We want to sell a one-handed bypass pruner through DIY chains, for people who look after a home garden and now buy cheap ones that wobble after one summer. Plan on 200,000 a year. It has to cut green stems up to 18 mm thick. A strong hand squeezes with about 300 N in the middle of the grip, and that mustn't leave anything bent or loose. It should open by itself after a cut and lock shut with the point covered, and the thumb of the same hand has to work the lock. If it gets slack, the owner should be able to take that up with ordinary household tools.

Keep it under 240 mm long when shut and under 320 g, so people will carry it in a pocket. It'll be used wet, get sap on it and spend the odd night on the lawn, and the grips should be soft in a bare hand. The chains want a gold-coloured blade because it stands out on the hook.

The price on the shelf is about 15 euros, so it must leave us at 5 euros or less, parts and labour. We're a hand-tool factory. We have no vacuum coating, and assembly is bench work with small presses. Nobody there has time to file or match parts to each other.

The designer's answer:

**What the hand and the stem ask for**

1. **Load case.** The middle of each grip lies 86 mm from the pivot, so 300 N gives 300 × 0.0865 = 26 Nm in each lever. Everything between grip and edge is sized on that.

2. **Length.** The jaws reach about 70 mm from the pivot and the handles 147 mm, so the shut tool is 217 mm long. An 18 mm stem seats 34 mm from the pivot in the open jaws. The hand then has a leverage of 86/34 = 2.5, or about 750 N on the stem. A compound linkage would give more force, but it adds pivots and links to a 5 euro tool, so I use two plain crossed levers.

**Two steels on two light handles**

3. **Separate blade and handle.** Each half could be one steel piece from tip to tail. That means hardening and grinding a blank some 217 mm long, and still building a thin strip up to a round grip. A separate blade is about 83 mm long, and only that is tool steel.

4. **Handle material.** Zinc would cast as easily, but each gram of aluminium becomes 2.4 g. The two shanks under the sleeves weigh about 44 g in aluminium. In zinc they alone would add about 60 g and take the tool from 280 g past 320 g. Forging costs more per piece and needs more machining. I choose die-cast aluminium A380.

5. **Handle shape.** A 6 mm cheek backs each cutting plate. The shoulders are 17.6 mm thick and cored, and the shanks are cored from both faces to a 3 mm web. The shank is 13.4 mm across. At its head it sees 300 N × 34 mm = 10 Nm, about 46 MPa, against a yield of 160 MPa.

6. **Blade.** O1 tool steel, 2.8 mm thick, hardened to 58 HRC. The convex edge has a radius of 46.1 mm. Its bevel is 11 degrees, with a 25 degree hone on the last 0.7 mm. Without vacuum coating, the gold colour comes from nickel plating under a gold flash.

7. **Hook plate.** Hardened 420 stainless, also 2.8 mm. Its concave throat, radius 36.9 mm, keeps the stem from sliding out.

8. **Rivets.** The blade is driven by one 4 mm rivet 21.4 mm from the pivot: 26 Nm / 21.4 mm = 1.2 kN, or 97 MPa of shear. Two 3.7 mm rivets hold the hook plate. If the inner one carried everything, it would see 980 N and 91 MPa. Cold-worked C10C yields in shear at about 170 MPa. All three heads lie 0.2 mm under the shearing faces, so the plates slide past them. Rivets cost less than screws and have no thread to work loose; the price is that a new blade means drilling one out.

**Keeping the edges together**

9. **Pivot.** A hardened bolt with a 7.95 mm journal runs through both halves. A sintered bush, 0.03 mm oversize in the blade handle's cheek, also centres the blade. The bolt's square sits in a rear plate fixed to the hook half, so cutting doesn't turn the nut.

10. **Adjustment.** A plain locknut goes from slack to jammed within a few hundredths of a millimetre, and every assembler would set it differently. A disc spring under the nut presses the faces together with 155 N instead. The nut's flange has 20 teeth on a 1 mm pitch, so one tooth is 0.05 mm. The bench rule is simple: run down until the disc is flat, back off one tooth. A toothed retainer holds the setting. The owner needs a 10 mm spanner and a cross screwdriver.

**Opening, stopping and locking**

11. **Return spring.** A coil spring has open turns that catch twigs and gloves. A double volute spring overlaps its own strip, and it comes as a stock part. It sits 47.4 mm long when open, against 58 mm free: 10.6 × 1.5 N/mm = 16 N, 30 mm from the pivot, or 0.48 Nm. I estimate pivot friction at 0.3 Nm.

12. **Stops.** The stroke is 47 degrees. Two cast pads, 21.5 mm from the pivot, meet on 24 mm²: 1.2 kN / 24 = 50 MPa. When open, a ledge on the blade handle rests on the back of the hook plate.

13. **Lock.** A loop round the handle ends is cheap, but it sits 147 mm from the pivot, out of reach of the gripping thumb. I use a thumb lever on the rear of the blade handle. Its nose props against an ear on the rear plate, with the jaws 1 degree from their stop. The spring then gives 57 N × 37 mm = 2.1 Nm, which at 13 mm is about 160 N through the lever. The ear's face slopes 3 degrees, so this load holds the nose in.

**Soft grips**

14. PVC covers, 1.6 mm thick, are moulded over the castings. Foam sleeves 24 mm across are stretched and glued over them. The covers fill the cored slots and so can't turn.

**Making 200,000 a year**

- Handles: die cast, with 1.5 degrees of draft on the cheeks and shoulders and 3 degrees on the necks and in the cores; then reamed, drilled, tapped and powder coated, with masked bores.
- Blade and hook plate: blanked, drilled, hardened and ground on both faces. Both need grinding stock, so they start as 3 mm strip.
- Rear plate, retainer and lock: press tools, one thickness each. The plate is quenched and tempered; the lock's soft steel has too little carbon for that, so it is case-hardened.
- Nut and bush: pressed and sintered, which gives the teeth and the collar without cutting.
- Bolt, lock screw and rivets: cold headed; the threads are rolled.
- Covers: overmoulded. Sleeves: moulded foam.
- Bought: volute spring, disc spring, wave washer and M4 × 10 pan-head screw.

**Bench order**

1. Glue the sleeves on the covered handles.
2. Press the bush into the blade handle, add the blade and set its rivet.
3. Lay the hook plate on its handle, grease the faces, add the blade half and pass the bolt through.
4. Add rear plate, disc spring and nut. Set the nut, mesh the retainer and tighten its screw.
5. Open the jaws and set the two hook rivets; the bolt holds the plate in line.
6. Fit lock, wave washer and lock screw. Both M4 screws take 1.5 Nm and thread lock.
7. Squeeze the volute spring and seat it on its pegs.

No step needs filing or matching.

**Check against the brief**

- 18 mm stems: they fit, 34 mm from the pivot. Whether 750 N cuts every species is to be tested.
- 300 N without bending: not met on paper, by a small miss. The shanks and rivets hold, but I estimate up to 180 MPa of compression at the surface of the cheeks' inner roots, above the 160 MPa yield. They would settle there once. Before release, both handles need stronger cheek roots that stay below yield, and samples must take 300 N without staying bent. The model doesn't have these stronger roots yet. A two-handed squeeze is beyond the rating.
- Opens by itself: met on paper, 0.48 Nm against an estimated 0.3 Nm. Dried sap is to be tested.
- Locks with the same thumb: the lever lies between the handles; reach is to be tested.
- Point covered: met at the nominal size. The hook covers it up to 2.3 degrees from the stop, and the worst tolerances could reach 2.2 degrees, so there is little to spare.
- Slack taken up with household tools: met, 0.05 mm a tooth with a 10 mm spanner and a cross screwdriver.
- No wobble after a summer: not shown. The disc spring can follow 0.4 mm of wear, with falling force; a long cutting test must show how fast the pivot wears.
- Under 240 mm: met, 217 mm. Under 320 g: met, 280 g.
- Wet use: to be tested. Nothing is sealed, and the blackened steel parts need oil. If they rust without it, they need a zinc-flake coat.
- Soft grips: met, with 4 mm of foam over PVC.
- Gold blade: met.
- 5 euros: not costed. Piece prices and bench minutes must be added up before tools are ordered. Die-cast handles, short tool-steel blanks, rivets and stock springs serve it.

Not settled yet: the open grips measure 122 mm over the sleeves at mid-grip, which is wide for a small hand; at the sleeve heads it is 91 mm. The chains must say which hands it has to fit; small ones need a shorter stroke. I estimate that prying sideways with more than 20 N at the tip parts the faces. If trial cuts do that, the pivot needs a stronger disc spring, and a return spring that overcomes the added friction. With the grips on their stop, the volute spring is 2.5 mm from solid.

design.py (build123d, millimetres) builds the pieces and their assembly, and ends with product, the parts list, where each made piece names the folder of its shop programs.

FILE: design.py
"""Bypass pruning shears. The pivot is the z axis, the shearing faces lie in z = 0, and the handles point to -y."""
from functools import cache
from math import asin, atan2, cos, degrees, hypot, radians, sin, tan

from build123d import *


STROKE, LOCKED = 47, 46  # the grips shut a little further than the lock holds them
PLATE, CHEEK = 2.8, 6  # blade and hook plate, ground from 3 mm strip; the casting behind each
PAD = 1.7  # bosses under the lock and the rear plate
FACE = PLATE + CHEEK
REAR = FACE + PAD

# Blade. Outlines are lists of corners (x, y, radius).
EDGE_CENTRE, EDGE_R = (-46.1, 13.2), 46.1
EDGE_FROM, EDGE_TO = 4, 81.5  # degrees about its centre, from the root to the tip
BLADE_HEEL = [(-11.2, -14, 13), (3, -14, 8), (9.5, -5, 10), (9.5, 9.3, 5), (2, 16.5, 2)]
BEVEL, HONE, HONE_W = 11, 25, 0.7
DRIVE_AT, DRIVE_TAIL_D = (-15, 15.2), 4.6  # the rivet that drives the blade: its end, upset flush, shows as a ring on the finger
DRIVE_D, DRIVE_HOLE, DRIVE_HEAD_D = 3.8, 4, 6  # it swells to fill both holes

# Hook plate
THROAT_CENTRE, THROAT_R, HEEL_R = (-19.9, 46.9), 36.9, 9.5
HOOK = [(-3, 16, 0), (-8, 4, 0), (8, -4.2, 0), (29.2, 19, 42), (30.6, 50, 37), (19.2, 63.4, 15), (17, 70, 2.3), (12.3, 69.8, 1.8), (15.3, 58, 20), (14, 48, 0)]
HOOK_BEVEL, HOOK_LAND = 60, 0.8
RIVETS, RIVET_HEAD_D = [(18.6, 18.9), (25, 38)], 4.7
RIVET_D, RIVET_HOLE, RIVET_SUNK = 3.5, 3.7, 0.2  # the blade's edge passes over the heads
SINK_D, DRIVE_SINK_D = RIVET_HEAD_D + 2 * RIVET_SUNK, DRIVE_HEAD_D + 2 * RIVET_SUNK

# Handles. Both are drawn to the right of the pivot, cheek up; the hook's is then turned over.
BLADE_SIDE, HOOK_SIDE = 1, -1
DRAFT, CORE_DRAFT, EDGE_BREAK = 1.5, 3, 0.8
SHOULDER = [(15.8, -24.4, 1.3), (32.8, -9.7, 1.5)]
HEADS = {
    BLADE_SIDE: [(14.2, 4, 5), (9.3, 14.5, 13), (-7.3, 14.2, 11), (-27, 41.8, 3.1), (-11.5, -14.4, 15), (3.2, -14.3, 8), (9.1, -11.8, 2.8), (11.3, -24.8, 1.5), *SHOULDER],
    HOOK_SIDE: [(14, 3.3, 4), (8.5, 9.8, 8), (-10.1, 17.9, 37), (-21.8, 45.4, 36), (-15.6, 66, 1.4), (-30.4, 49.8, 37), (-29, 18.8, 40),
                (-13.8, 1.9, 5), (-13.8, -14, 13), (7.7, -14, 10), (13.4, -24.4, 1.3), *SHOULDER],
}
ROOMS = {  # the wall behind each cheek; the hook handle's backs the open blade's spine on a short land, and clears its heel
    BLADE_SIDE: [(32, 18, 2), (15.3, 0.4, 3), (14.5, -8.8, 12), (2, -21, 2)],
    HOOK_SIDE: [(23.6, 16.3, 2), (16.4, -2.2, 5), (14.9, -10, 13), (-1, -20.5, 2)],
}
NEST, RIM_H = [(11, -5.5, 11), (-0.2, -21, 2)], 2.3  # a rim beside each plate's heel ties the cheek to its shoulder
POCKETS = {  # they core the shoulders from the rear
    BLADE_SIDE: [(17.4, -2.2, 1.9), (29, -10.1, 1.9), (20.8, -17.6, 1.9), (19.3, -12.3, 3), (15.6, -11, 1.9)],
    HOOK_SIDE: [(19.8, -2.6, 1.5), (21.4, -11, 4), (24, -14.6, 1.5), (17.6, -19.6, 2.5), (13.2, -14, 1.9), (16.8, -10.2, 5)],
}
POCKET_FLOOR, WEB = 3.5, 3
NECK_SLOTS = [((25, -20.5), (32.5, -15.2), 5), ((33, -23.3), (32.8, -35), 4.5)]  # end, end, width: the shank is an H section
SHANK_SLOTS, SHANK_SLOT_W = [(7.5, 27.5), (35.5, 55.5)], 5  # along the sleeve
TAIL_SLOTS = {BLADE_SIDE: ((59.3, -95.2), (62.6, -99), 5), HOOK_SIDE: ((57.5, -94.6), (66.5, -121), 3.5)}
STOP_R, STOP_ANGLE, STOP_W, STOP_H = 21.5, 244.5, 5, 6  # the pads that end the stroke, and where they meet; low and undrafted, they bear flat
LEDGE, LEDGE_H = [(10.7, -1.3, 1), (14.9, 3.3, 1), (18, 0, 1), (15.5, -7, 1), (10.7, -4, 1)], 3  # under the blade handle's rim: it meets the hook's back when open
GATE_SLANT, GATE_AT = 30, 24.9  # a flat on the shank's corner for the gate
GATE_ALONG, GATE_W, GATE_T, GATE_STUB = 32.8, 5, 1.8, 0.1  # the gate on that flat, and what trimming leaves of it
PIVOT_BOSS_R, SCREW_BOSS_R, LOCK_BOSS_R = 11, 3.5, 4.3
LUG_R, LUG_ALONG, LUG_ROOT = 2.5, 8.2, 7  # a lug stands through the blade handle's cover and stops the released lock by its nose
LUG_SLOT = ((29.7, -17.2), *NECK_SLOTS[0][1:])  # the rear slot ends short of it
PEG_D, PEG_L = 4.6, 4.5  # the spring stands on a cast shoulder round each peg

# Covers: upright sections (outer x, y, inner x, y, half height, edge radius). Moulded on, not dipped
WALL, BAND_STEP = 1.6, 0.4
BAND = [(32.7, -8.4, 13.9, -25.5, 9.7, 1.6), (35.1, -10.3, 20.3, -26.1, 9.7, 1.9)]
NECK = [(37.5, -12.2, 23.8, -27.8, 10.1, 2.5), (40.6, -17, 24.6, -31, 10.1, 2.9), (39.3, -24, 25.3, -35, 10, 3.2), (38.7, -30, 25.6, -39, 9.5, 4.2)]
ROOT = (31, -7.8, 14.6, -23.2, 9.5, 2.4)  # where the shank starts in the shoulder
TAILS = {
    BLADE_SIDE: [(68, -97, 57.5, -102, 7.1, 5), (72.8, -103.5, 64.8, -107.8, 6.8, 3.9), (78.5, -108, 72, -113.5, 6.3, 3.8),
                 (83, -111.2, 78, -117.7, 5.4, 3.6), (85.1, -113.7, 81.8, -119.2, 4, 2.8), (85.4, -116.5, 84.4, -118.3, 1.4, 0.9)],
    HOOK_SIDE: [(66, -97.5, 52.7, -103, 7.2, 6.4), (69, -106, 56.3, -110.3, 6.8, 5.8), (70.6, -114.5, 58.6, -117.8, 6.3, 5.2),
                (71.7, -122, 61.1, -123.7, 5.4, 4.4), (72, -126.7, 63.2, -127.1, 4, 3.2), (70.3, -129.2, 66.3, -129.1, 1.4, 1.1)],
}
STAY_AT, STAY_D, STAY_Z = 59, 5, 5.5  # under the sleeve, two pins of the mould steady the shank

# Sleeves: straight tubes, without the slight bow that soft foam takes on a handle
SLEEVE_TOP, SPLAY = (32.1, -38.3), {BLADE_SIDE: 25.5, HOOK_SIDE: 24.5}
SLEEVE_D, SLEEVE_BORE, SLEEVE_L, SLEEVE_EDGE = 24, 16, 74.5, 0.8
GROOVES, GROOVE_W, GROOVE_DEPTH, GROOVE_R = [8.3, 15.3, 22.3, 64.5], 3, 2, 0.75
SHANK_D, SHANK_END_R = 16.6, 3  # the cover is round, and fills the sleeve to its end
NECK_END, TAIL_START = 3, 59  # along the sleeve

# Spring
SEAT, SEAT_TILT, SEAT_D = (23.7, -30), 20, 7.4
SPRING_END_D, SPRING_STRIP, SPRING_TURNS, SPRING_MIDDLE = 7, 0.35, 6, 6  # the turns are drawn as rings, not as a spiral

# Pivot
BOLT_HEAD_D, BOLT_HEAD_H, BOLT_RIM = 14, 3.6, 0.6
BORE, JOURNAL_D, JOURNAL_LEAD = 8, 7.95, 0.25  # one journal runs through the bush, the hook plate and its handle
BUSH_SEAT, BUSH_D, BUSH_L, BLADE_BORE = 11, 11.03, 8.5, 11.07  # the bush is pressed into the cheek, centres the blade and ends short of the hook
COLLAR_D, COLLAR_SEAT, COLLAR_T, PROUD = 13.4, 13.7, 1.5, 0.2  # its collar keeps the bolt's head off the paint
TAKE_UP = 0.6  # room at both ends of the square, for scatter and wear
SQUARE, SQUARE_R, SQUARE_PLAY = 6.2, 1.7, 0.1  # keys the bolt to the rear plate
THREAD_D, BOLT_L, BOLT_THREAD_L = 6, 29, 7  # M6
DISC = (12.5, 6.2, 0.35)  # disc spring DIN 2093 C 12.5, 0.8 high when free: it presses the edges together with 155 N
DISC_H = 0.4  # as fitted, one tooth of the nut short of flat
NUT_AF, NUT_H, FLANGE_T = 10, 6.5, 1.5  # for a 10 mm spanner
NUT_RELIEF = (6.4, 0.6)  # clears the thread's end
TEETH, TOOTH_TIP_R, TOOTH_ROOT_R, TOOTH_PLAY = 20, 9, 7.6, 0.15
PITCH = {4: 0.7, 6: 1}  # ISO metric coarse

# Rear plate and retainer
SHEET, RIM_R, TAIL_W, EYE_R = 2, 14, 13, 4.8
EYE_W, EYE_SLOT = 4.1, 0.5  # close on the screw and long toward the pivot: it fixes the notch's angle
RETAINER_T, RETAINER_W = 1.5, 7.2
SLOT = 1.5  # with its screw slackened, the retainer slides out of mesh
SCREW_R, SCREW_ANGLE = 27, 200
SCREW_D, SCREW_L, SCREW_HOLE, TAP_DEPTH, SCREW_HEAD = 4, 10, 4.5, 9, (8, 3.1)  # ISO 7045 M4

# Thumb lock: its x axis points to the thumb
LOCK_AT, LOCK_ANGLE = (15.9, -16.6), 192
LOCK_SWING = 87  # from its lug to the side of the rear plate's notch
HUB_R, THUMB_L, THUMB_R = 6, 23.5, 3
DISH_AT, DISH_L, DISH_W, DISH_H = 18.5, 5.8, 2.5, 0.6  # the dish in the thumb end
NOSE_L, NOSE_R, NOSE_PLAY, PAST = 18.2, 2, 0.05, 3  # the round nose draws the grips shut, and stops so many degrees past centre
EAR_H, EAR = 2.5, [(-NOSE_L - 6.5, 1.5, 6), (-NOSE_L - 12.5, -8, 0)]  # the rear plate's ear and its back, along the locked lever
CRANK_AT, CRANK_RISE, CRANK_ANGLE, BEND_R = 7.2, 7.5, 70, 1  # lifts the thumb end above the retainer screw and the nut
AXLE_D, AXLE_HOLE, AXLE_L = 6.3, 6.4, SHEET + 0.75
WASHER = (12, 6.4, 0.5)  # DIN 137 M6, waved to 1.3 when free and pressed between lever and head; drawn flat
LOCK_HEAD, LOCK_THREAD_L = (11, 3), 7  # M4
RELIEF_D, RELIEF_W = 3.1, 1  # the thread runs out in it, so that the axle seats on its boss
CROSS_L, CROSS_W, CROSS_DEPTH = 4.4, 1.1, 1.8  # for a size 2 cross driver, without the taper

UP = (Align.CENTER, Align.CENTER, Align.MIN)
DOWN = (Align.CENTER, Align.CENTER, Align.MAX)


def polar(r, angle):
    return r * cos(radians(angle)), r * sin(radians(angle))


def upright(at, angle):
    """The plane through a point of the plan, with x along that angle and y up."""
    return Plane(at, x_dir=polar(1, angle), z_dir=polar(1, angle - 90))


JOURNAL_L = PROUD + FACE + REAR - TAKE_UP
SCREW_AT = polar(SCREW_R, SCREW_ANGLE)
NOSE_TAPER = atan2(HUB_R, NOSE_L - NOSE_R) - asin(NOSE_R / hypot(HUB_R, NOSE_L - NOSE_R))
LUG_AT = Vector(LOCK_AT) + Vector(-LUG_ALONG, HUB_R - LUG_ALONG * tan(NOSE_TAPER) + LUG_R / cos(NOSE_TAPER)).rotate(Axis.Z, LOCK_ANGLE)
SEAT_PLANE = Plane(SEAT, x_dir=(0, 0, 1), z_dir=polar(1, 180 + SEAT_TILT))


def outline(corners):
    with BuildSketch() as shape:
        with BuildLine():
            FilletPolyline([c[:2] for c in corners], radius=[c[2] for c in corners], close=True)
        make_face()
    return shape.sketch


def slot(a, b, width):
    with BuildSketch() as shape:
        SlotCenterPoint((Vector(a) + Vector(b)) / 2, b, width)
    return shape.sketch


def slab(shape, half, angle=DRAFT):
    """A plan drafted both ways from z = 0, with rounded edges."""
    with BuildPart() as part:
        extrude(shape, half, dir=(0, 0, 1))
        draft(part.faces().filter_by(Plane.XY, reverse=True), Plane.XY, angle)
        fillet(part.faces().sort_by(Axis.Z)[-1].edges(), EDGE_BREAK)
        mirror(about=Plane.XY)
    return part.part


def spun(profile):
    """A round piece from its half section, corners (r, z, radius)."""
    with BuildPart() as part:
        with BuildSketch(Plane.XZ):
            add(outline(profile))
        revolve(axis=Axis.Z)
    return part.part


def grip_section(row, inset):
    """Flat on top, drafted at the sides, with round edges."""
    outer, inner = Vector(row[:2]), Vector(row[2:4])
    w, h, r = (outer - inner).length / 2 - inset, row[4] - inset, max(row[5] - inset, EDGE_BREAK)
    top, across = w - h * tan(radians(CORE_DRAFT)), (outer - inner).normalized()
    shape = outline([(w, 0, 0), (top, h, r), (-top, h, r), (-w, 0, 0), (-top, -h, r), (top, -h, r)])
    return Plane((outer + inner) / 2, x_dir=across, z_dir=across.cross(Vector(0, 0, 1))) * shape.face()


def eased(rows):
    """The rows with one more between each two, on a smooth curve through them."""
    padded = [[2 * a - b for a, b in zip(*rows[:2])], *rows, [2 * b - a for a, b in zip(*rows[-2:])]]
    between = [[(9 * (b + c) - a - d) / 16 for a, b, c, d in zip(*padded[k:k + 4])] for k in range(len(rows) - 1)]
    return [row for pair in zip(rows, between) for row in pair] + [rows[-1]]


def sleeve_axis(side, along):
    return Vector(SLEEVE_TOP) + Vector(polar(along, SPLAY[side] - 90))


def grip(side, neck, tail, inset):
    """The cover from its shoulder to its tail or, inset, the shank in it."""
    r, end = SHANK_D / 2 - 0.3, SLEEVE_L - inset
    across, ends = Vector(polar(r, SPLAY[side])), [sleeve_axis(side, along) for along in (NECK_END, TAIL_START)]
    first, last = [(*tuple(c + across)[:2], *tuple(c - across)[:2], r, r - 0.5) for c in ends]
    with BuildPart() as part:
        loft([grip_section(row, inset) for row in eased([*neck, first])])
        with Locations(upright(SLEEVE_TOP, SPLAY[side])):
            add(spun([(0, NECK_END, 0), (SHANK_D / 2 - inset, NECK_END, 0), (SHANK_D / 2 - inset, end, SHANK_END_R - inset), (0, end, 0)]))
        loft([grip_section(row, inset) for row in eased([last, *tail])])
    return part.part


def room(side):
    """What is kept free behind a cheek, for the plates and the other handle."""
    with BuildPart() as part:
        for wall, top in ((ROOMS[side], PLATE - RIM_H), (NEST, PLATE)):
            with Locations((0, 0, -REAR)):
                add(slab(outline([*wall, (-45, wall[-1][1], 2), (-45, 75, 2), (wall[0][0], 75, 2)]), REAR + top, CORE_DRAFT))
    return part.part


def turned(shape, side):
    return shape if side == BLADE_SIDE else shape.rotate(Axis.Y, 180)


@cache
def casting(side):
    """A handle without its holes."""
    slots = [*NECK_SLOTS, *[(sleeve_axis(side, a), sleeve_axis(side, b), SHANK_SLOT_W) for a, b in SHANK_SLOTS], TAIL_SLOTS[side]]
    pad = outline([(STOP_R + x * STOP_W, y * STOP_W, 0.5) for x, y in ((-0.5, 0), (0.5, 0), (0.5, 1), (-0.5, 1))])
    lean = FACE * tan(radians(DRAFT))
    if side == BLADE_SIDE:
        stop, bosses, rear_slots = STOP_ANGLE + STROKE, [(LOCK_AT, LOCK_BOSS_R)], [LUG_SLOT, *slots[1:]]
    else:
        stop, bosses, rear_slots = 180 - STOP_ANGLE, [((0, 0), PIVOT_BOSS_R), (polar(SCREW_R, 180 - SCREW_ANGLE), SCREW_BOSS_R)], slots
    with BuildPart() as part:
        add(slab(outline(HEADS[side]), FACE))
        add(room(side), mode=Mode.SUBTRACT)
        extrude(pad.rotate(Axis.Z, stop), STOP_H / 2, both=True)
        if side == BLADE_SIDE:
            with Locations((0, 0, PLATE - RIM_H)):
                add(slab(outline(LEDGE), LEDGE_H))
        add(grip(side, [ROOT, *NECK], TAILS[side][:-1], WALL))
        with BuildSketch(upright(polar(GATE_AT, GATE_SLANT), GATE_SLANT)):
            Polygon((0, 0), (-lean, -FACE), (FACE, -FACE), (FACE, FACE), (-lean, FACE), align=None)
        extrude(amount=2 * GATE_AT, mode=Mode.SUBTRACT)
        with Locations((0, 0, -side * FACE)):
            add(slab(outline(POCKETS[side]), 2 * FACE - POCKET_FLOOR, CORE_DRAFT), mode=Mode.SUBTRACT)
        for z, row in ((FACE, slots), (-FACE, rear_slots)):
            with Locations((0, 0, z)):
                add([slab(slot(*s), FACE - WEB / 2, CORE_DRAFT) for s in row], mode=Mode.SUBTRACT)
        for at, r in bosses:
            with Locations(Plane(at, z_dir=(0, 0, -side)).offset(REAR)):
                Cone(r + 0.1, r - 0.2, PAD + 1, align=DOWN)
        if side == BLADE_SIDE:
            with Locations((0, 0, FACE)):
                Hole(COLLAR_SEAT / 2, COLLAR_T - PROUD)
            with Locations(Plane(LUG_AT, z_dir=(0, 0, -1))):
                foot, top = (LUG_R + (REAR - z) * tan(radians(CORE_DRAFT)) for z in (LUG_ROOT, REAR + SHEET))
                add(spun([(0, LUG_ROOT, 0), (foot, LUG_ROOT, 0), (top, REAR + SHEET, EDGE_BREAK), (0, REAR + SHEET, 0)]))
        with Locations(SEAT_PLANE):
            add(spun([(0, -2 * WALL, 0), (SEAT_D / 2, -2 * WALL, 0), (SEAT_D / 2, 0, 0), (PEG_D / 2, 0, 0), (PEG_D / 2, PEG_L, PEG_D / 3), (0, PEG_L, 0)]))
    return turned(part.part, side)


def from_rear(at, depth):
    return Plane((*at, -depth), z_dir=(0, 0, -1))


def make_blade_handle():
    with BuildPart() as part:
        add(casting(BLADE_SIDE))
        Hole(BUSH_SEAT / 2)
        with Locations((*DRIVE_AT, FACE)):
            CounterSinkHole(DRIVE_HOLE / 2, DRIVE_TAIL_D / 2, counter_sink_angle=90)
        with Locations(from_rear(LOCK_AT, REAR)):
            Hole(SCREW_D / 2, TAP_DEPTH)
    return part.part


def make_hook_handle():
    with BuildPart() as part:
        add(casting(HOOK_SIDE))
        Hole(BORE / 2)
        with Locations([from_rear(at, FACE) for at in RIVETS]):
            CounterSinkHole(RIVET_HOLE / 2, SINK_D / 2, counter_sink_angle=90)
        with Locations(from_rear(SCREW_AT, REAR)):
            Hole(SCREW_D / 2, TAP_DEPTH)
    return part.part


def cover_outside(side):
    with BuildPart() as part:
        loft([*(grip_section(row, 0) for row in BAND), grip_section(NECK[0], BAND_STEP)])
        add(grip(side, NECK, TAILS[side], 0))
        with Locations([Plane(sleeve_axis(side, STAY_AT), z_dir=(0, 0, way)).offset(STAY_Z) for way in (1, -1)]):
            Cylinder(STAY_D / 2, SHANK_D, align=UP, mode=Mode.SUBTRACT)
    return turned(part.part, side)


def gate_stub(side):
    with BuildPart() as part:
        with Locations(Rot(0, 0, GATE_SLANT) * Pos(GATE_AT, -GATE_ALONG)):
            Box(2 * GATE_STUB, GATE_W, GATE_T)
    return turned(part.part, side)


def cover(side):
    with BuildPart() as part:
        add(cover_outside(side))
        add([casting(side), gate_stub(side)], mode=Mode.SUBTRACT)
    return part.part


def make_blade_cover():
    return cover(BLADE_SIDE)


def make_hook_cover():
    return cover(HOOK_SIDE)


def make_grip_sleeve():
    with BuildPart() as part:
        with BuildSketch(Plane.XZ) as wall:
            with Locations((SLEEVE_BORE / 2, 0)):
                Rectangle((SLEEVE_D - SLEEVE_BORE) / 2, SLEEVE_L, align=Align.MIN)
            with Locations([(SLEEVE_D / 2, z) for z in GROOVES]):
                RectangleRounded(2 * GROOVE_DEPTH, GROOVE_W, GROOVE_R, mode=Mode.SUBTRACT)
            fillet(wall.vertices().group_by(Axis.X)[-1], SLEEVE_EDGE)
        revolve(axis=Axis.Z)
    return part.part


def on_edge(angle):
    return Vector(EDGE_CENTRE) + Vector(polar(EDGE_R, angle))


def blade_blank():
    root, tip = on_edge(EDGE_FROM), on_edge(EDGE_TO)
    with BuildSketch() as shape:
        with BuildLine():
            FilletPolyline(tip, *[c[:2] for c in BLADE_HEEL], root, radius=[c[2] for c in BLADE_HEEL])
            RadiusArc(root, tip, -EDGE_R)
        make_face()
    return shape.sketch


def make_blade():
    hone, top = tan(radians(HONE)), PLATE + 1
    width = HONE_W + (top - HONE_W * hone) / tan(radians(BEVEL))
    with BuildPart() as part:
        extrude(blade_blank(), PLATE, dir=(0, 0, 1))
        with BuildSketch(upright(on_edge(EDGE_FROM), EDGE_FROM)):
            Polygon((1, -hone), (1, top), (-width, top), (-HONE_W, HONE_W * hone), align=None)
        revolve(axis=Axis(EDGE_CENTRE, (0, 0, 1)), revolution_arc=90, mode=Mode.SUBTRACT)
        Hole(BLADE_BORE / 2)
        with Locations(from_rear(DRIVE_AT, 0)):
            CounterSinkHole(DRIVE_HOLE / 2, DRIVE_SINK_D / 2, counter_sink_angle=90)
    return part.part


def hook_blank():
    with BuildSketch() as shape:
        add(outline(HOOK))
        with Locations(THROAT_CENTRE):
            Circle(THROAT_R, mode=Mode.SUBTRACT)
        Circle(HEEL_R)
    return shape.sketch


def make_hook_plate():
    rise, bottom = tan(radians(HOOK_BEVEL)), PLATE + 1
    with BuildPart() as part:
        extrude(hook_blank(), PLATE, dir=(0, 0, -1))
        with BuildSketch(upright(THROAT_CENTRE, 0)):
            Polygon((THROAT_R - 1, rise - HOOK_LAND), (THROAT_R - 1, -bottom), (THROAT_R + (bottom - HOOK_LAND) / rise, -bottom), align=None)
        revolve(axis=Axis(THROAT_CENTRE, (0, 0, 1)), mode=Mode.SUBTRACT)
        Hole(BORE / 2)
        with Locations(RIVETS):
            CounterSinkHole(RIVET_HOLE / 2, SINK_D / 2, counter_sink_angle=90)
    return part.part


def rivet(hole, head, tail):
    """As set: it fills its holes and their countersinks, and its head lies just under the shearing face."""
    r, head, tail = hole / 2, head / 2, tail / 2
    return spun([(0, -RIVET_SUNK, 0), (head - RIVET_SUNK, -RIVET_SUNK, 0), (r, r - head, 0), (r, tail - r - FACE, 0), (tail, -FACE, 0), (0, -FACE, 0)])


def make_rivet():
    return rivet(RIVET_HOLE, SINK_D, SINK_D)


def make_drive_rivet():
    return rivet(DRIVE_HOLE, DRIVE_SINK_D, DRIVE_TAIL_D)


def make_pivot_bush():
    with BuildPart() as part:
        Cylinder(BUSH_D / 2, BUSH_L, align=DOWN)
        chamfer(part.edges().sort_by(Axis.Z)[0], JOURNAL_LEAD)
        Cylinder(COLLAR_D / 2, COLLAR_T, align=DOWN)
        Hole(BORE / 2)
    return part.part

def make_pivot_bolt():
    with BuildPart() as part:
        with BuildSketch(Plane.XZ):
            with BuildLine():
                Polyline((0, BOLT_HEAD_H), (0, 0), (BOLT_HEAD_D / 2, 0), (BOLT_HEAD_D / 2, BOLT_RIM))
                TangentArc((0, BOLT_HEAD_H), (BOLT_HEAD_D / 2, BOLT_RIM), tangent=(1, 0))
            make_face()
        revolve(axis=Axis.Z)
        Cylinder(JOURNAL_D / 2, JOURNAL_L, align=DOWN)
        chamfer(part.edges().sort_by(Axis.Z)[0], JOURNAL_LEAD)
        with BuildSketch(Plane.XY.offset(-JOURNAL_L)):
            RectangleRounded(SQUARE, SQUARE, SQUARE_R)
        extrude(amount=-SHEET)
        Cylinder(THREAD_D / 2, BOLT_L, align=DOWN)
        chamfer(part.edges().sort_by(Axis.Z)[0], 0.6)
    return part.part


def toothed(play=0):
    """The nut's flange; a gap lies on the x axis."""
    tooth = ((TOOTH_ROOT_R, -0.12), (TOOTH_ROOT_R, 0.12), (TOOTH_TIP_R, 0.38), (TOOTH_TIP_R, 0.62))  # radius, share of a pitch
    return outline([(*polar(r + play, (k + share) * 360 / TEETH), 0) for k in range(TEETH) for r, share in tooth])


def hexagon():
    with BuildSketch() as shape:
        RegularPolygon(NUT_AF / 2, 6, major_radius=False)
        fillet(shape.vertices(), 0.6)
    return shape.sketch


def make_toothed_nut():
    with BuildPart() as part:
        extrude(toothed(), FLANGE_T, dir=(0, 0, 1))
        extrude(hexagon(), NUT_H)
        with Locations(from_rear((0, 0), 0)):
            CounterBoreHole(THREAD_D / 2, NUT_RELIEF[0] / 2, NUT_RELIEF[1])
    return part.part


def make_disc_spring():
    outer, inner, t = DISC[0] / 2, DISC[1] / 2, DISC[2]
    return spun([(outer, 0, 0), (outer, t, 0), (inner, DISC_H, 0), (inner, DISC_H - t, 0)])


def tail(width):
    """An arm from the pivot to the eye for the retainer screw, along x."""
    return outline([(0, -width / 2, 0), (SCREW_R + EYE_R, -EYE_R, EYE_R - 0.3), (SCREW_R + EYE_R, EYE_R, EYE_R - 0.3), (0, width / 2, 0)])


def retainer_blank():
    with BuildSketch() as shape:
        add(tail(RETAINER_W))
        add(toothed(TOOTH_PLAY), mode=Mode.SUBTRACT)
    return shape.sketch


def make_nut_retainer():
    with BuildPart() as part:
        with BuildSketch():
            add(retainer_blank())
            with Locations((SCREW_R - SLOT / 2, 0)):
                SlotCenterToCenter(SLOT, SCREW_HOLE, mode=Mode.SUBTRACT)
        extrude(amount=RETAINER_T)
    return part.part


def rear_plate_blank():
    """The lock's nose bears end on against the ear, and its flank stops on the side of the notch."""
    def seat(y, radius):
        return y * tan(radians(PAST)) - (NOSE_L + NOSE_PLAY) / cos(radians(PAST)), y, radius

    locked = Rot(0, 0, -LOCKED) * Pos(LOCK_AT) * Rot(0, 0, LOCK_ANGLE + LOCK_SWING)
    flank = -HUB_R - seat(-NOSE_R, 0)[0] * tan(NOSE_TAPER)
    with BuildSketch() as shape:
        Circle(RIM_R)
        add(tail(TAIL_W), rotation=SCREW_ANGLE)
        add(locked * outline([seat(-HUB_R, 0), seat(EAR_H, 1), *EAR]))
        add(locked * outline([(0, -HUB_R, 0), (0, RIM_R, 0), seat(RIM_R, 0), seat(flank, 1)]), mode=Mode.SUBTRACT)
        RectangleRounded(SQUARE + SQUARE_PLAY, SQUARE + SQUARE_PLAY, SQUARE_R, mode=Mode.SUBTRACT)
    return shape.sketch


def make_rear_plate():
    with BuildPart() as part:
        with BuildSketch():
            add(rear_plate_blank())
            with Locations(SCREW_AT):
                SlotCenterToCenter(EYE_SLOT, EYE_W, rotation=SCREW_ANGLE, mode=Mode.SUBTRACT)
        extrude(amount=SHEET)
    return part.part


def lock_plan(length, between=()):
    half = [(0, HUB_R, 2 * HUB_R), *between, (length, THUMB_R, THUMB_R)]
    return outline([(-HUB_R / tan(NOSE_TAPER), 0, NOSE_R), *[(x, -y, r) for x, y, r in half], *half[::-1]])


def make_thumb_lock():
    run, turn = CRANK_RISE / tan(radians(CRANK_ANGLE)), tan(radians(CRANK_ANGLE / 2))
    inner, outer, far = CRANK_AT + BEND_R * turn, CRANK_AT + (BEND_R + SHEET) * turn, THUMB_L + 1
    with BuildPart() as part:
        with BuildSketch(Plane.XZ):
            add(outline([(-far, 0, 0), (outer, 0, BEND_R + SHEET), (outer + run, -CRANK_RISE, BEND_R), (far, -CRANK_RISE, 0),
                         (far, -CRANK_RISE - SHEET, 0), (inner + run, -CRANK_RISE - SHEET, BEND_R + SHEET), (inner, -SHEET, BEND_R), (-far, -SHEET, 0)]))
        extrude(amount=HUB_R, both=True)
        extrude(lock_plan(THUMB_L), far, both=True, mode=Mode.INTERSECT)
        Hole(AXLE_HOLE / 2)
        for depth, mode in ((CRANK_RISE + SHEET, Mode.ADD), (CRANK_RISE, Mode.SUBTRACT)):
            with BuildSketch(from_rear((DISH_AT, 0), depth)):
                SlotOverall(DISH_L + 2 * DISH_H, DISH_W + 2 * DISH_H)
            extrude(amount=DISH_H, taper=45, mode=mode)
    return part.part


def cross():
    with BuildSketch() as shape:
        Rectangle(CROSS_L, CROSS_W)
        Rectangle(CROSS_W, CROSS_L)
    return shape.sketch


def pan_head(d, height):
    return spun([(0, height, 0), (d / 2, height, 0.7 * height), (d / 2, 0, 0), (0, 0, 0)])


def screw(head, length, axle=0):
    with BuildPart() as part:
        add(pan_head(*head))
        Cylinder(SCREW_D / 2, axle + length, align=DOWN)
        chamfer(part.edges().sort_by(Axis.Z)[0], 0.45)
        if axle:
            Cylinder(AXLE_D / 2, axle, align=DOWN)
            with BuildSketch(Plane.XY.offset(-axle)):
                Circle(AXLE_D / 2)
                Circle(RELIEF_D / 2, mode=Mode.SUBTRACT)
            extrude(amount=-RELIEF_W, mode=Mode.SUBTRACT)
        with BuildSketch(Plane.XY.offset(head[1])):
            add(cross())
        extrude(amount=-CROSS_DEPTH, mode=Mode.SUBTRACT)
    return part.part


def make_lock_screw():
    return screw(LOCK_HEAD, LOCK_THREAD_L, AXLE_L)


def make_retainer_screw():
    return screw(SCREW_HEAD, SCREW_L)


def make_wave_washer():
    with BuildPart() as part:
        Cylinder(WASHER[0] / 2, WASHER[2], align=UP)
        Hole(WASHER[1] / 2)
    return part.part


def make_volute_spring():
    """Two telescoping cones of wound strip, bowed between their seats; the ends lie on the z axis."""
    bow = SEAT[0] / sin(radians(SEAT_TILT))
    axis = Axis((-bow * cos(radians(SEAT_TILT)), 0, SEAT[0]), (0, -1, 0))
    step = (SEAT_TILT - degrees(SPRING_MIDDLE / 2 / bow)) / SPRING_TURNS
    with BuildPart() as part:
        for mode, wall, lap in ((Mode.ADD, 0, 0), (Mode.SUBTRACT, 3 * SPRING_STRIP, 0.5)):
            for turn in range(SPRING_TURNS + 1):
                half = SEAT_TILT - step * (turn + lap * bool(turn))
                with BuildSketch(Plane(Pos(axis.position) * Rot(0, half, 0) * Pos(bow, 0, 0))):
                    Circle(SPRING_END_D / 2 + turn * SPRING_STRIP - wall)
                revolve(axis=axis, revolution_arc=2 * half, mode=mode)
    return part.part


if __name__ == "__main__":
    LIFT = REAR + CRANK_RISE + SHEET + DISH_H
    lie, over = Pos(0, 0, LIFT), Rot(180, 0, 0)
    on_plate = lie * Pos(0, 0, -REAR - SHEET) * Rot(0, 0, SCREW_ANGLE) * over
    on_boss = lie * Pos(*LOCK_AT, -REAR)
    sleeves = [lie * Location(upright((side * SLEEVE_TOP[0], SLEEVE_TOP[1]), side * SPLAY[side])) for side in (HOOK_SIDE, BLADE_SIDE)]
    sleeve, hook_rivet = make_grip_sleeve(), make_rivet()
    assembly = Compound(children=[
        lie * make_hook_handle(),  # Hook handle-1
        lie * make_hook_cover(),  # Hook cover-1
        lie * make_hook_plate(),  # Hook plate-1
        *[lie * Pos(at) * hook_rivet for at in RIVETS],  # Rivet
        lie * make_blade_handle(),  # Blade handle-1
        lie * make_blade_cover(),  # Blade cover-1
        lie * Pos(0, 0, FACE + PROUD) * make_pivot_bush(),  # Pivot bush-1
        lie * make_blade(),  # Blade-1
        lie * Pos(DRIVE_AT) * over * make_drive_rivet(),  # Drive rivet-1
        *[place * sleeve for place in sleeves],  # Grip sleeve
        lie * Pos(0, 0, FACE + PROUD) * make_pivot_bolt(),  # Pivot bolt-1
        lie * Pos(0, 0, -REAR - SHEET) * make_rear_plate(),  # Rear plate-1
        on_plate * make_disc_spring(),  # Disc spring-1
        on_plate * Pos(0, 0, DISC_H) * make_toothed_nut(),  # Toothed nut-1
        on_plate * make_nut_retainer(),  # Nut retainer-1
        on_plate * Pos(SCREW_R, 0, RETAINER_T) * make_retainer_screw(),  # Retainer screw-1
        on_boss * Rot(0, 0, LOCK_ANGLE) * make_thumb_lock(),  # Thumb lock-1
        on_boss * over * Pos(0, 0, SHEET) * make_wave_washer(),  # Wave washer-1
        on_boss * over * Pos(0, 0, AXLE_L) * make_lock_screw(),  # Lock screw-1
        lie * Location(upright((-SEAT[0], SEAT[1]), 90)) * Rot(0, 0, 180) * make_volute_spring(),  # Volute spring-1
    ])

    def at(x, y, z=0):
        return [x, y, z + LIFT]

    def made(name, material, finish, **more):
        return {name: {"folder": name.lower().replace(" ", "_"), "material": material, "finish": finish, **more}}

    def thread(male, d, place, start, length):
        return [{"male": male, "d": d, "pitch": PITCH[d], "from": [*place, start], "to": [*place, start + length]}]

    def put(way, travel, *names):
        return [{"put": [name], "from": way, "travel": travel} for name in names]

    def handle(name, side, sleeve_copy):
        way = [*polar(1, side * SPLAY[side] - 90), 0]
        return [{"put": [f"{name} handle-1"]}, *put(way, 130, f"{name} cover-1", sleeve_copy)]

    FRONT, BACK, BLACK = [0, 0, 1], [0, 0, -1], "blackened steel"
    product = {
        "name": "Bypass pruning shears",
        "yearly": 200000,
        "pieces": {
            **made("Blade handle", "aluminium A380", "#161616 paint", threads=thread(False, SCREW_D, LOCK_AT, -REAR, TAP_DEPTH)),
            **made("Hook handle", "aluminium A380", "#161616 paint", threads=thread(False, SCREW_D, SCREW_AT, -REAR, TAP_DEPTH)),
            **made("Blade cover", "PVC", "#1c1c22 plastic"),  # both covers are of a soft, plasticised grade
            **made("Hook cover", "PVC", "#1c1c22 plastic"),
            **made("Grip sleeve", "foam", "black foam"),
            **made("Blade", "tool steel O1", "gold"),
            **made("Hook plate", "stainless steel 420", "stainless steel"),
            **made("Rivet", "cold-heading steel C10C", BLACK, set=True),
            **made("Drive rivet", "cold-heading steel C10C", BLACK, set=True),
            **made("Pivot bush", "sintered steel", BLACK),
            **made("Pivot bolt", "bolt steel 23MnB4", BLACK, threads=thread(True, THREAD_D, (0, 0), -BOLT_L, BOLT_THREAD_L)),
            **made("Toothed nut", "sintered steel", BLACK, threads=thread(False, THREAD_D, (0, 0), NUT_RELIEF[1], NUT_H - NUT_RELIEF[1])),
            **made("Rear plate", "steel C45", BLACK),
            **made("Nut retainer", "steel DC01", BLACK),
            **made("Thumb lock", "steel DC01", BLACK),
            **made("Lock screw", "bolt steel 23MnB4", BLACK, threads=thread(True, SCREW_D, (0, 0), -AXLE_L - LOCK_THREAD_L, LOCK_THREAD_L - RELIEF_W)),
            "Retainer screw": {"bought": f"ISO7045 M{SCREW_D}x{SCREW_L}", "finish": "stainless steel"},
            "Wave washer": {"bought": "DIN137 M6", "finish": BLACK},
            "Disc spring": {"bought": "disc spring DIN 2093 C 12.5 x 6.2 x 0.35, 0.8 free, 155 N", "material": "stainless spring steel 301", "finish": "stainless steel", "grams": 0.3},
            "Volute spring": {"bought": "double volute pruner spring 11 x 58 free, 17 solid, 1.5 N/mm", "material": "stainless spring steel 301", "finish": "stainless steel", "grams": 9},
        },
        "bodies": {
            "hook half": ["Hook handle-1"],
            "blade half": ["Blade handle-1", "Blade cover-1", "Grip sleeve-2", "Pivot bush-1", "Blade-1", "Drive rivet-1", "Wave washer-1", "Lock screw-1"],
            "lock": ["Thumb lock-1"],
        },
        "joins": [
            ["Hook cover-1", "Hook handle-1", "overmould"],
            ["Blade cover-1", "Blade handle-1", "overmould"],
            ["Grip sleeve-1", "Hook cover-1", "glue"],
            ["Grip sleeve-2", "Blade cover-1", "glue"],
            *[[f"Rivet-{k}", piece, "stake"] for k in (1, 2) for piece in ("Hook handle-1", "Hook plate-1")],
            ["Pivot bush-1", "Blade handle-1", "press"],
            *[["Drive rivet-1", piece, "stake"] for piece in ("Blade handle-1", "Blade-1")],
        ],
        "joints": [
            {"name": "squeeze", "type": "hinge", "on": "hook half", "moves": "blade half", "at": at(0, 0), "axis": BACK, "range": [0, STROKE]},
            {"name": "lock", "type": "hinge", "on": "blade half", "moves": "lock", "at": at(*LOCK_AT, -REAR), "axis": FRONT, "range": [0, LOCK_SWING],
             "after": {"squeeze": LOCKED}, "holds_by": ["Wave washer-1", "Thumb lock-1"]},
        ],
        "stops": [
            {"joint": "squeeze", "at": 0, "between": ["Blade handle-1", "Hook plate-1"]},
            {"joint": "squeeze", "at": STROKE, "between": ["Blade handle-1", "Hook handle-1"]},
            {"joint": "lock", "at": 0, "between": ["Thumb lock-1", "Blade handle-1"]},
            {"joint": "lock", "at": LOCK_SWING, "between": ["Thumb lock-1", "Rear plate-1"]},
        ],
        "springs": [{"copy": "Volute spring-1", "from": ["hook half", at(-SEAT[0], SEAT[1])], "to": ["blade half", at(*SEAT)]}],
        "order": [
            *handle("Hook", HOOK_SIDE, "Grip sleeve-1"),
            *put(FRONT, 20, "Hook plate-1"),
            {"group": "blade half", "steps": [*handle("Blade", BLADE_SIDE, "Grip sleeve-2"), *put(FRONT, 20, "Pivot bush-1"), *put(BACK, 20, "Blade-1", "Drive rivet-1")]},
            *put(FRONT, 35, "@blade half", "Pivot bolt-1"),
            # The pivot is greased. The nut is run down until the disc spring is flat, then backed off one tooth and locked by its retainer.
            # Both M4 screws take 1.5 Nm and thread lock, which is no step here
            *put(BACK, 20, "Rear plate-1", "Disc spring-1", "Toothed nut-1", "Nut retainer-1", "Retainer screw-1"),
            *put(FRONT, 20, "Rivet-1", "Rivet-2"),  # set with the jaws open, while the bolt holds the hook plate in line
            *put(BACK, 20, "Thumb lock-1", "Wave washer-1", "Lock screw-1"),
            *put(FRONT, 25, "Volute spring-1"),  # squeezed short to pass the pegs
        ],
        "show": [
            {"move": {"squeeze": STROKE}, "seconds": 1},
            {"move": {"squeeze": 0}, "seconds": 0.8},
            {"move": {"squeeze": LOCKED}, "seconds": 1},
            {"move": {"lock": LOCK_SWING}, "seconds": 1.2},
            {"move": {"lock": 0}, "seconds": 1.2},
            {"move": {"squeeze": 0}, "seconds": 0.8},
        ],
        "stands": False,
        "spec": {"size": [199, 159, 33], "grams": 280, "use": "held, outdoor", "loads": [{"joint": "squeeze", "newtons": 300}]},
    }
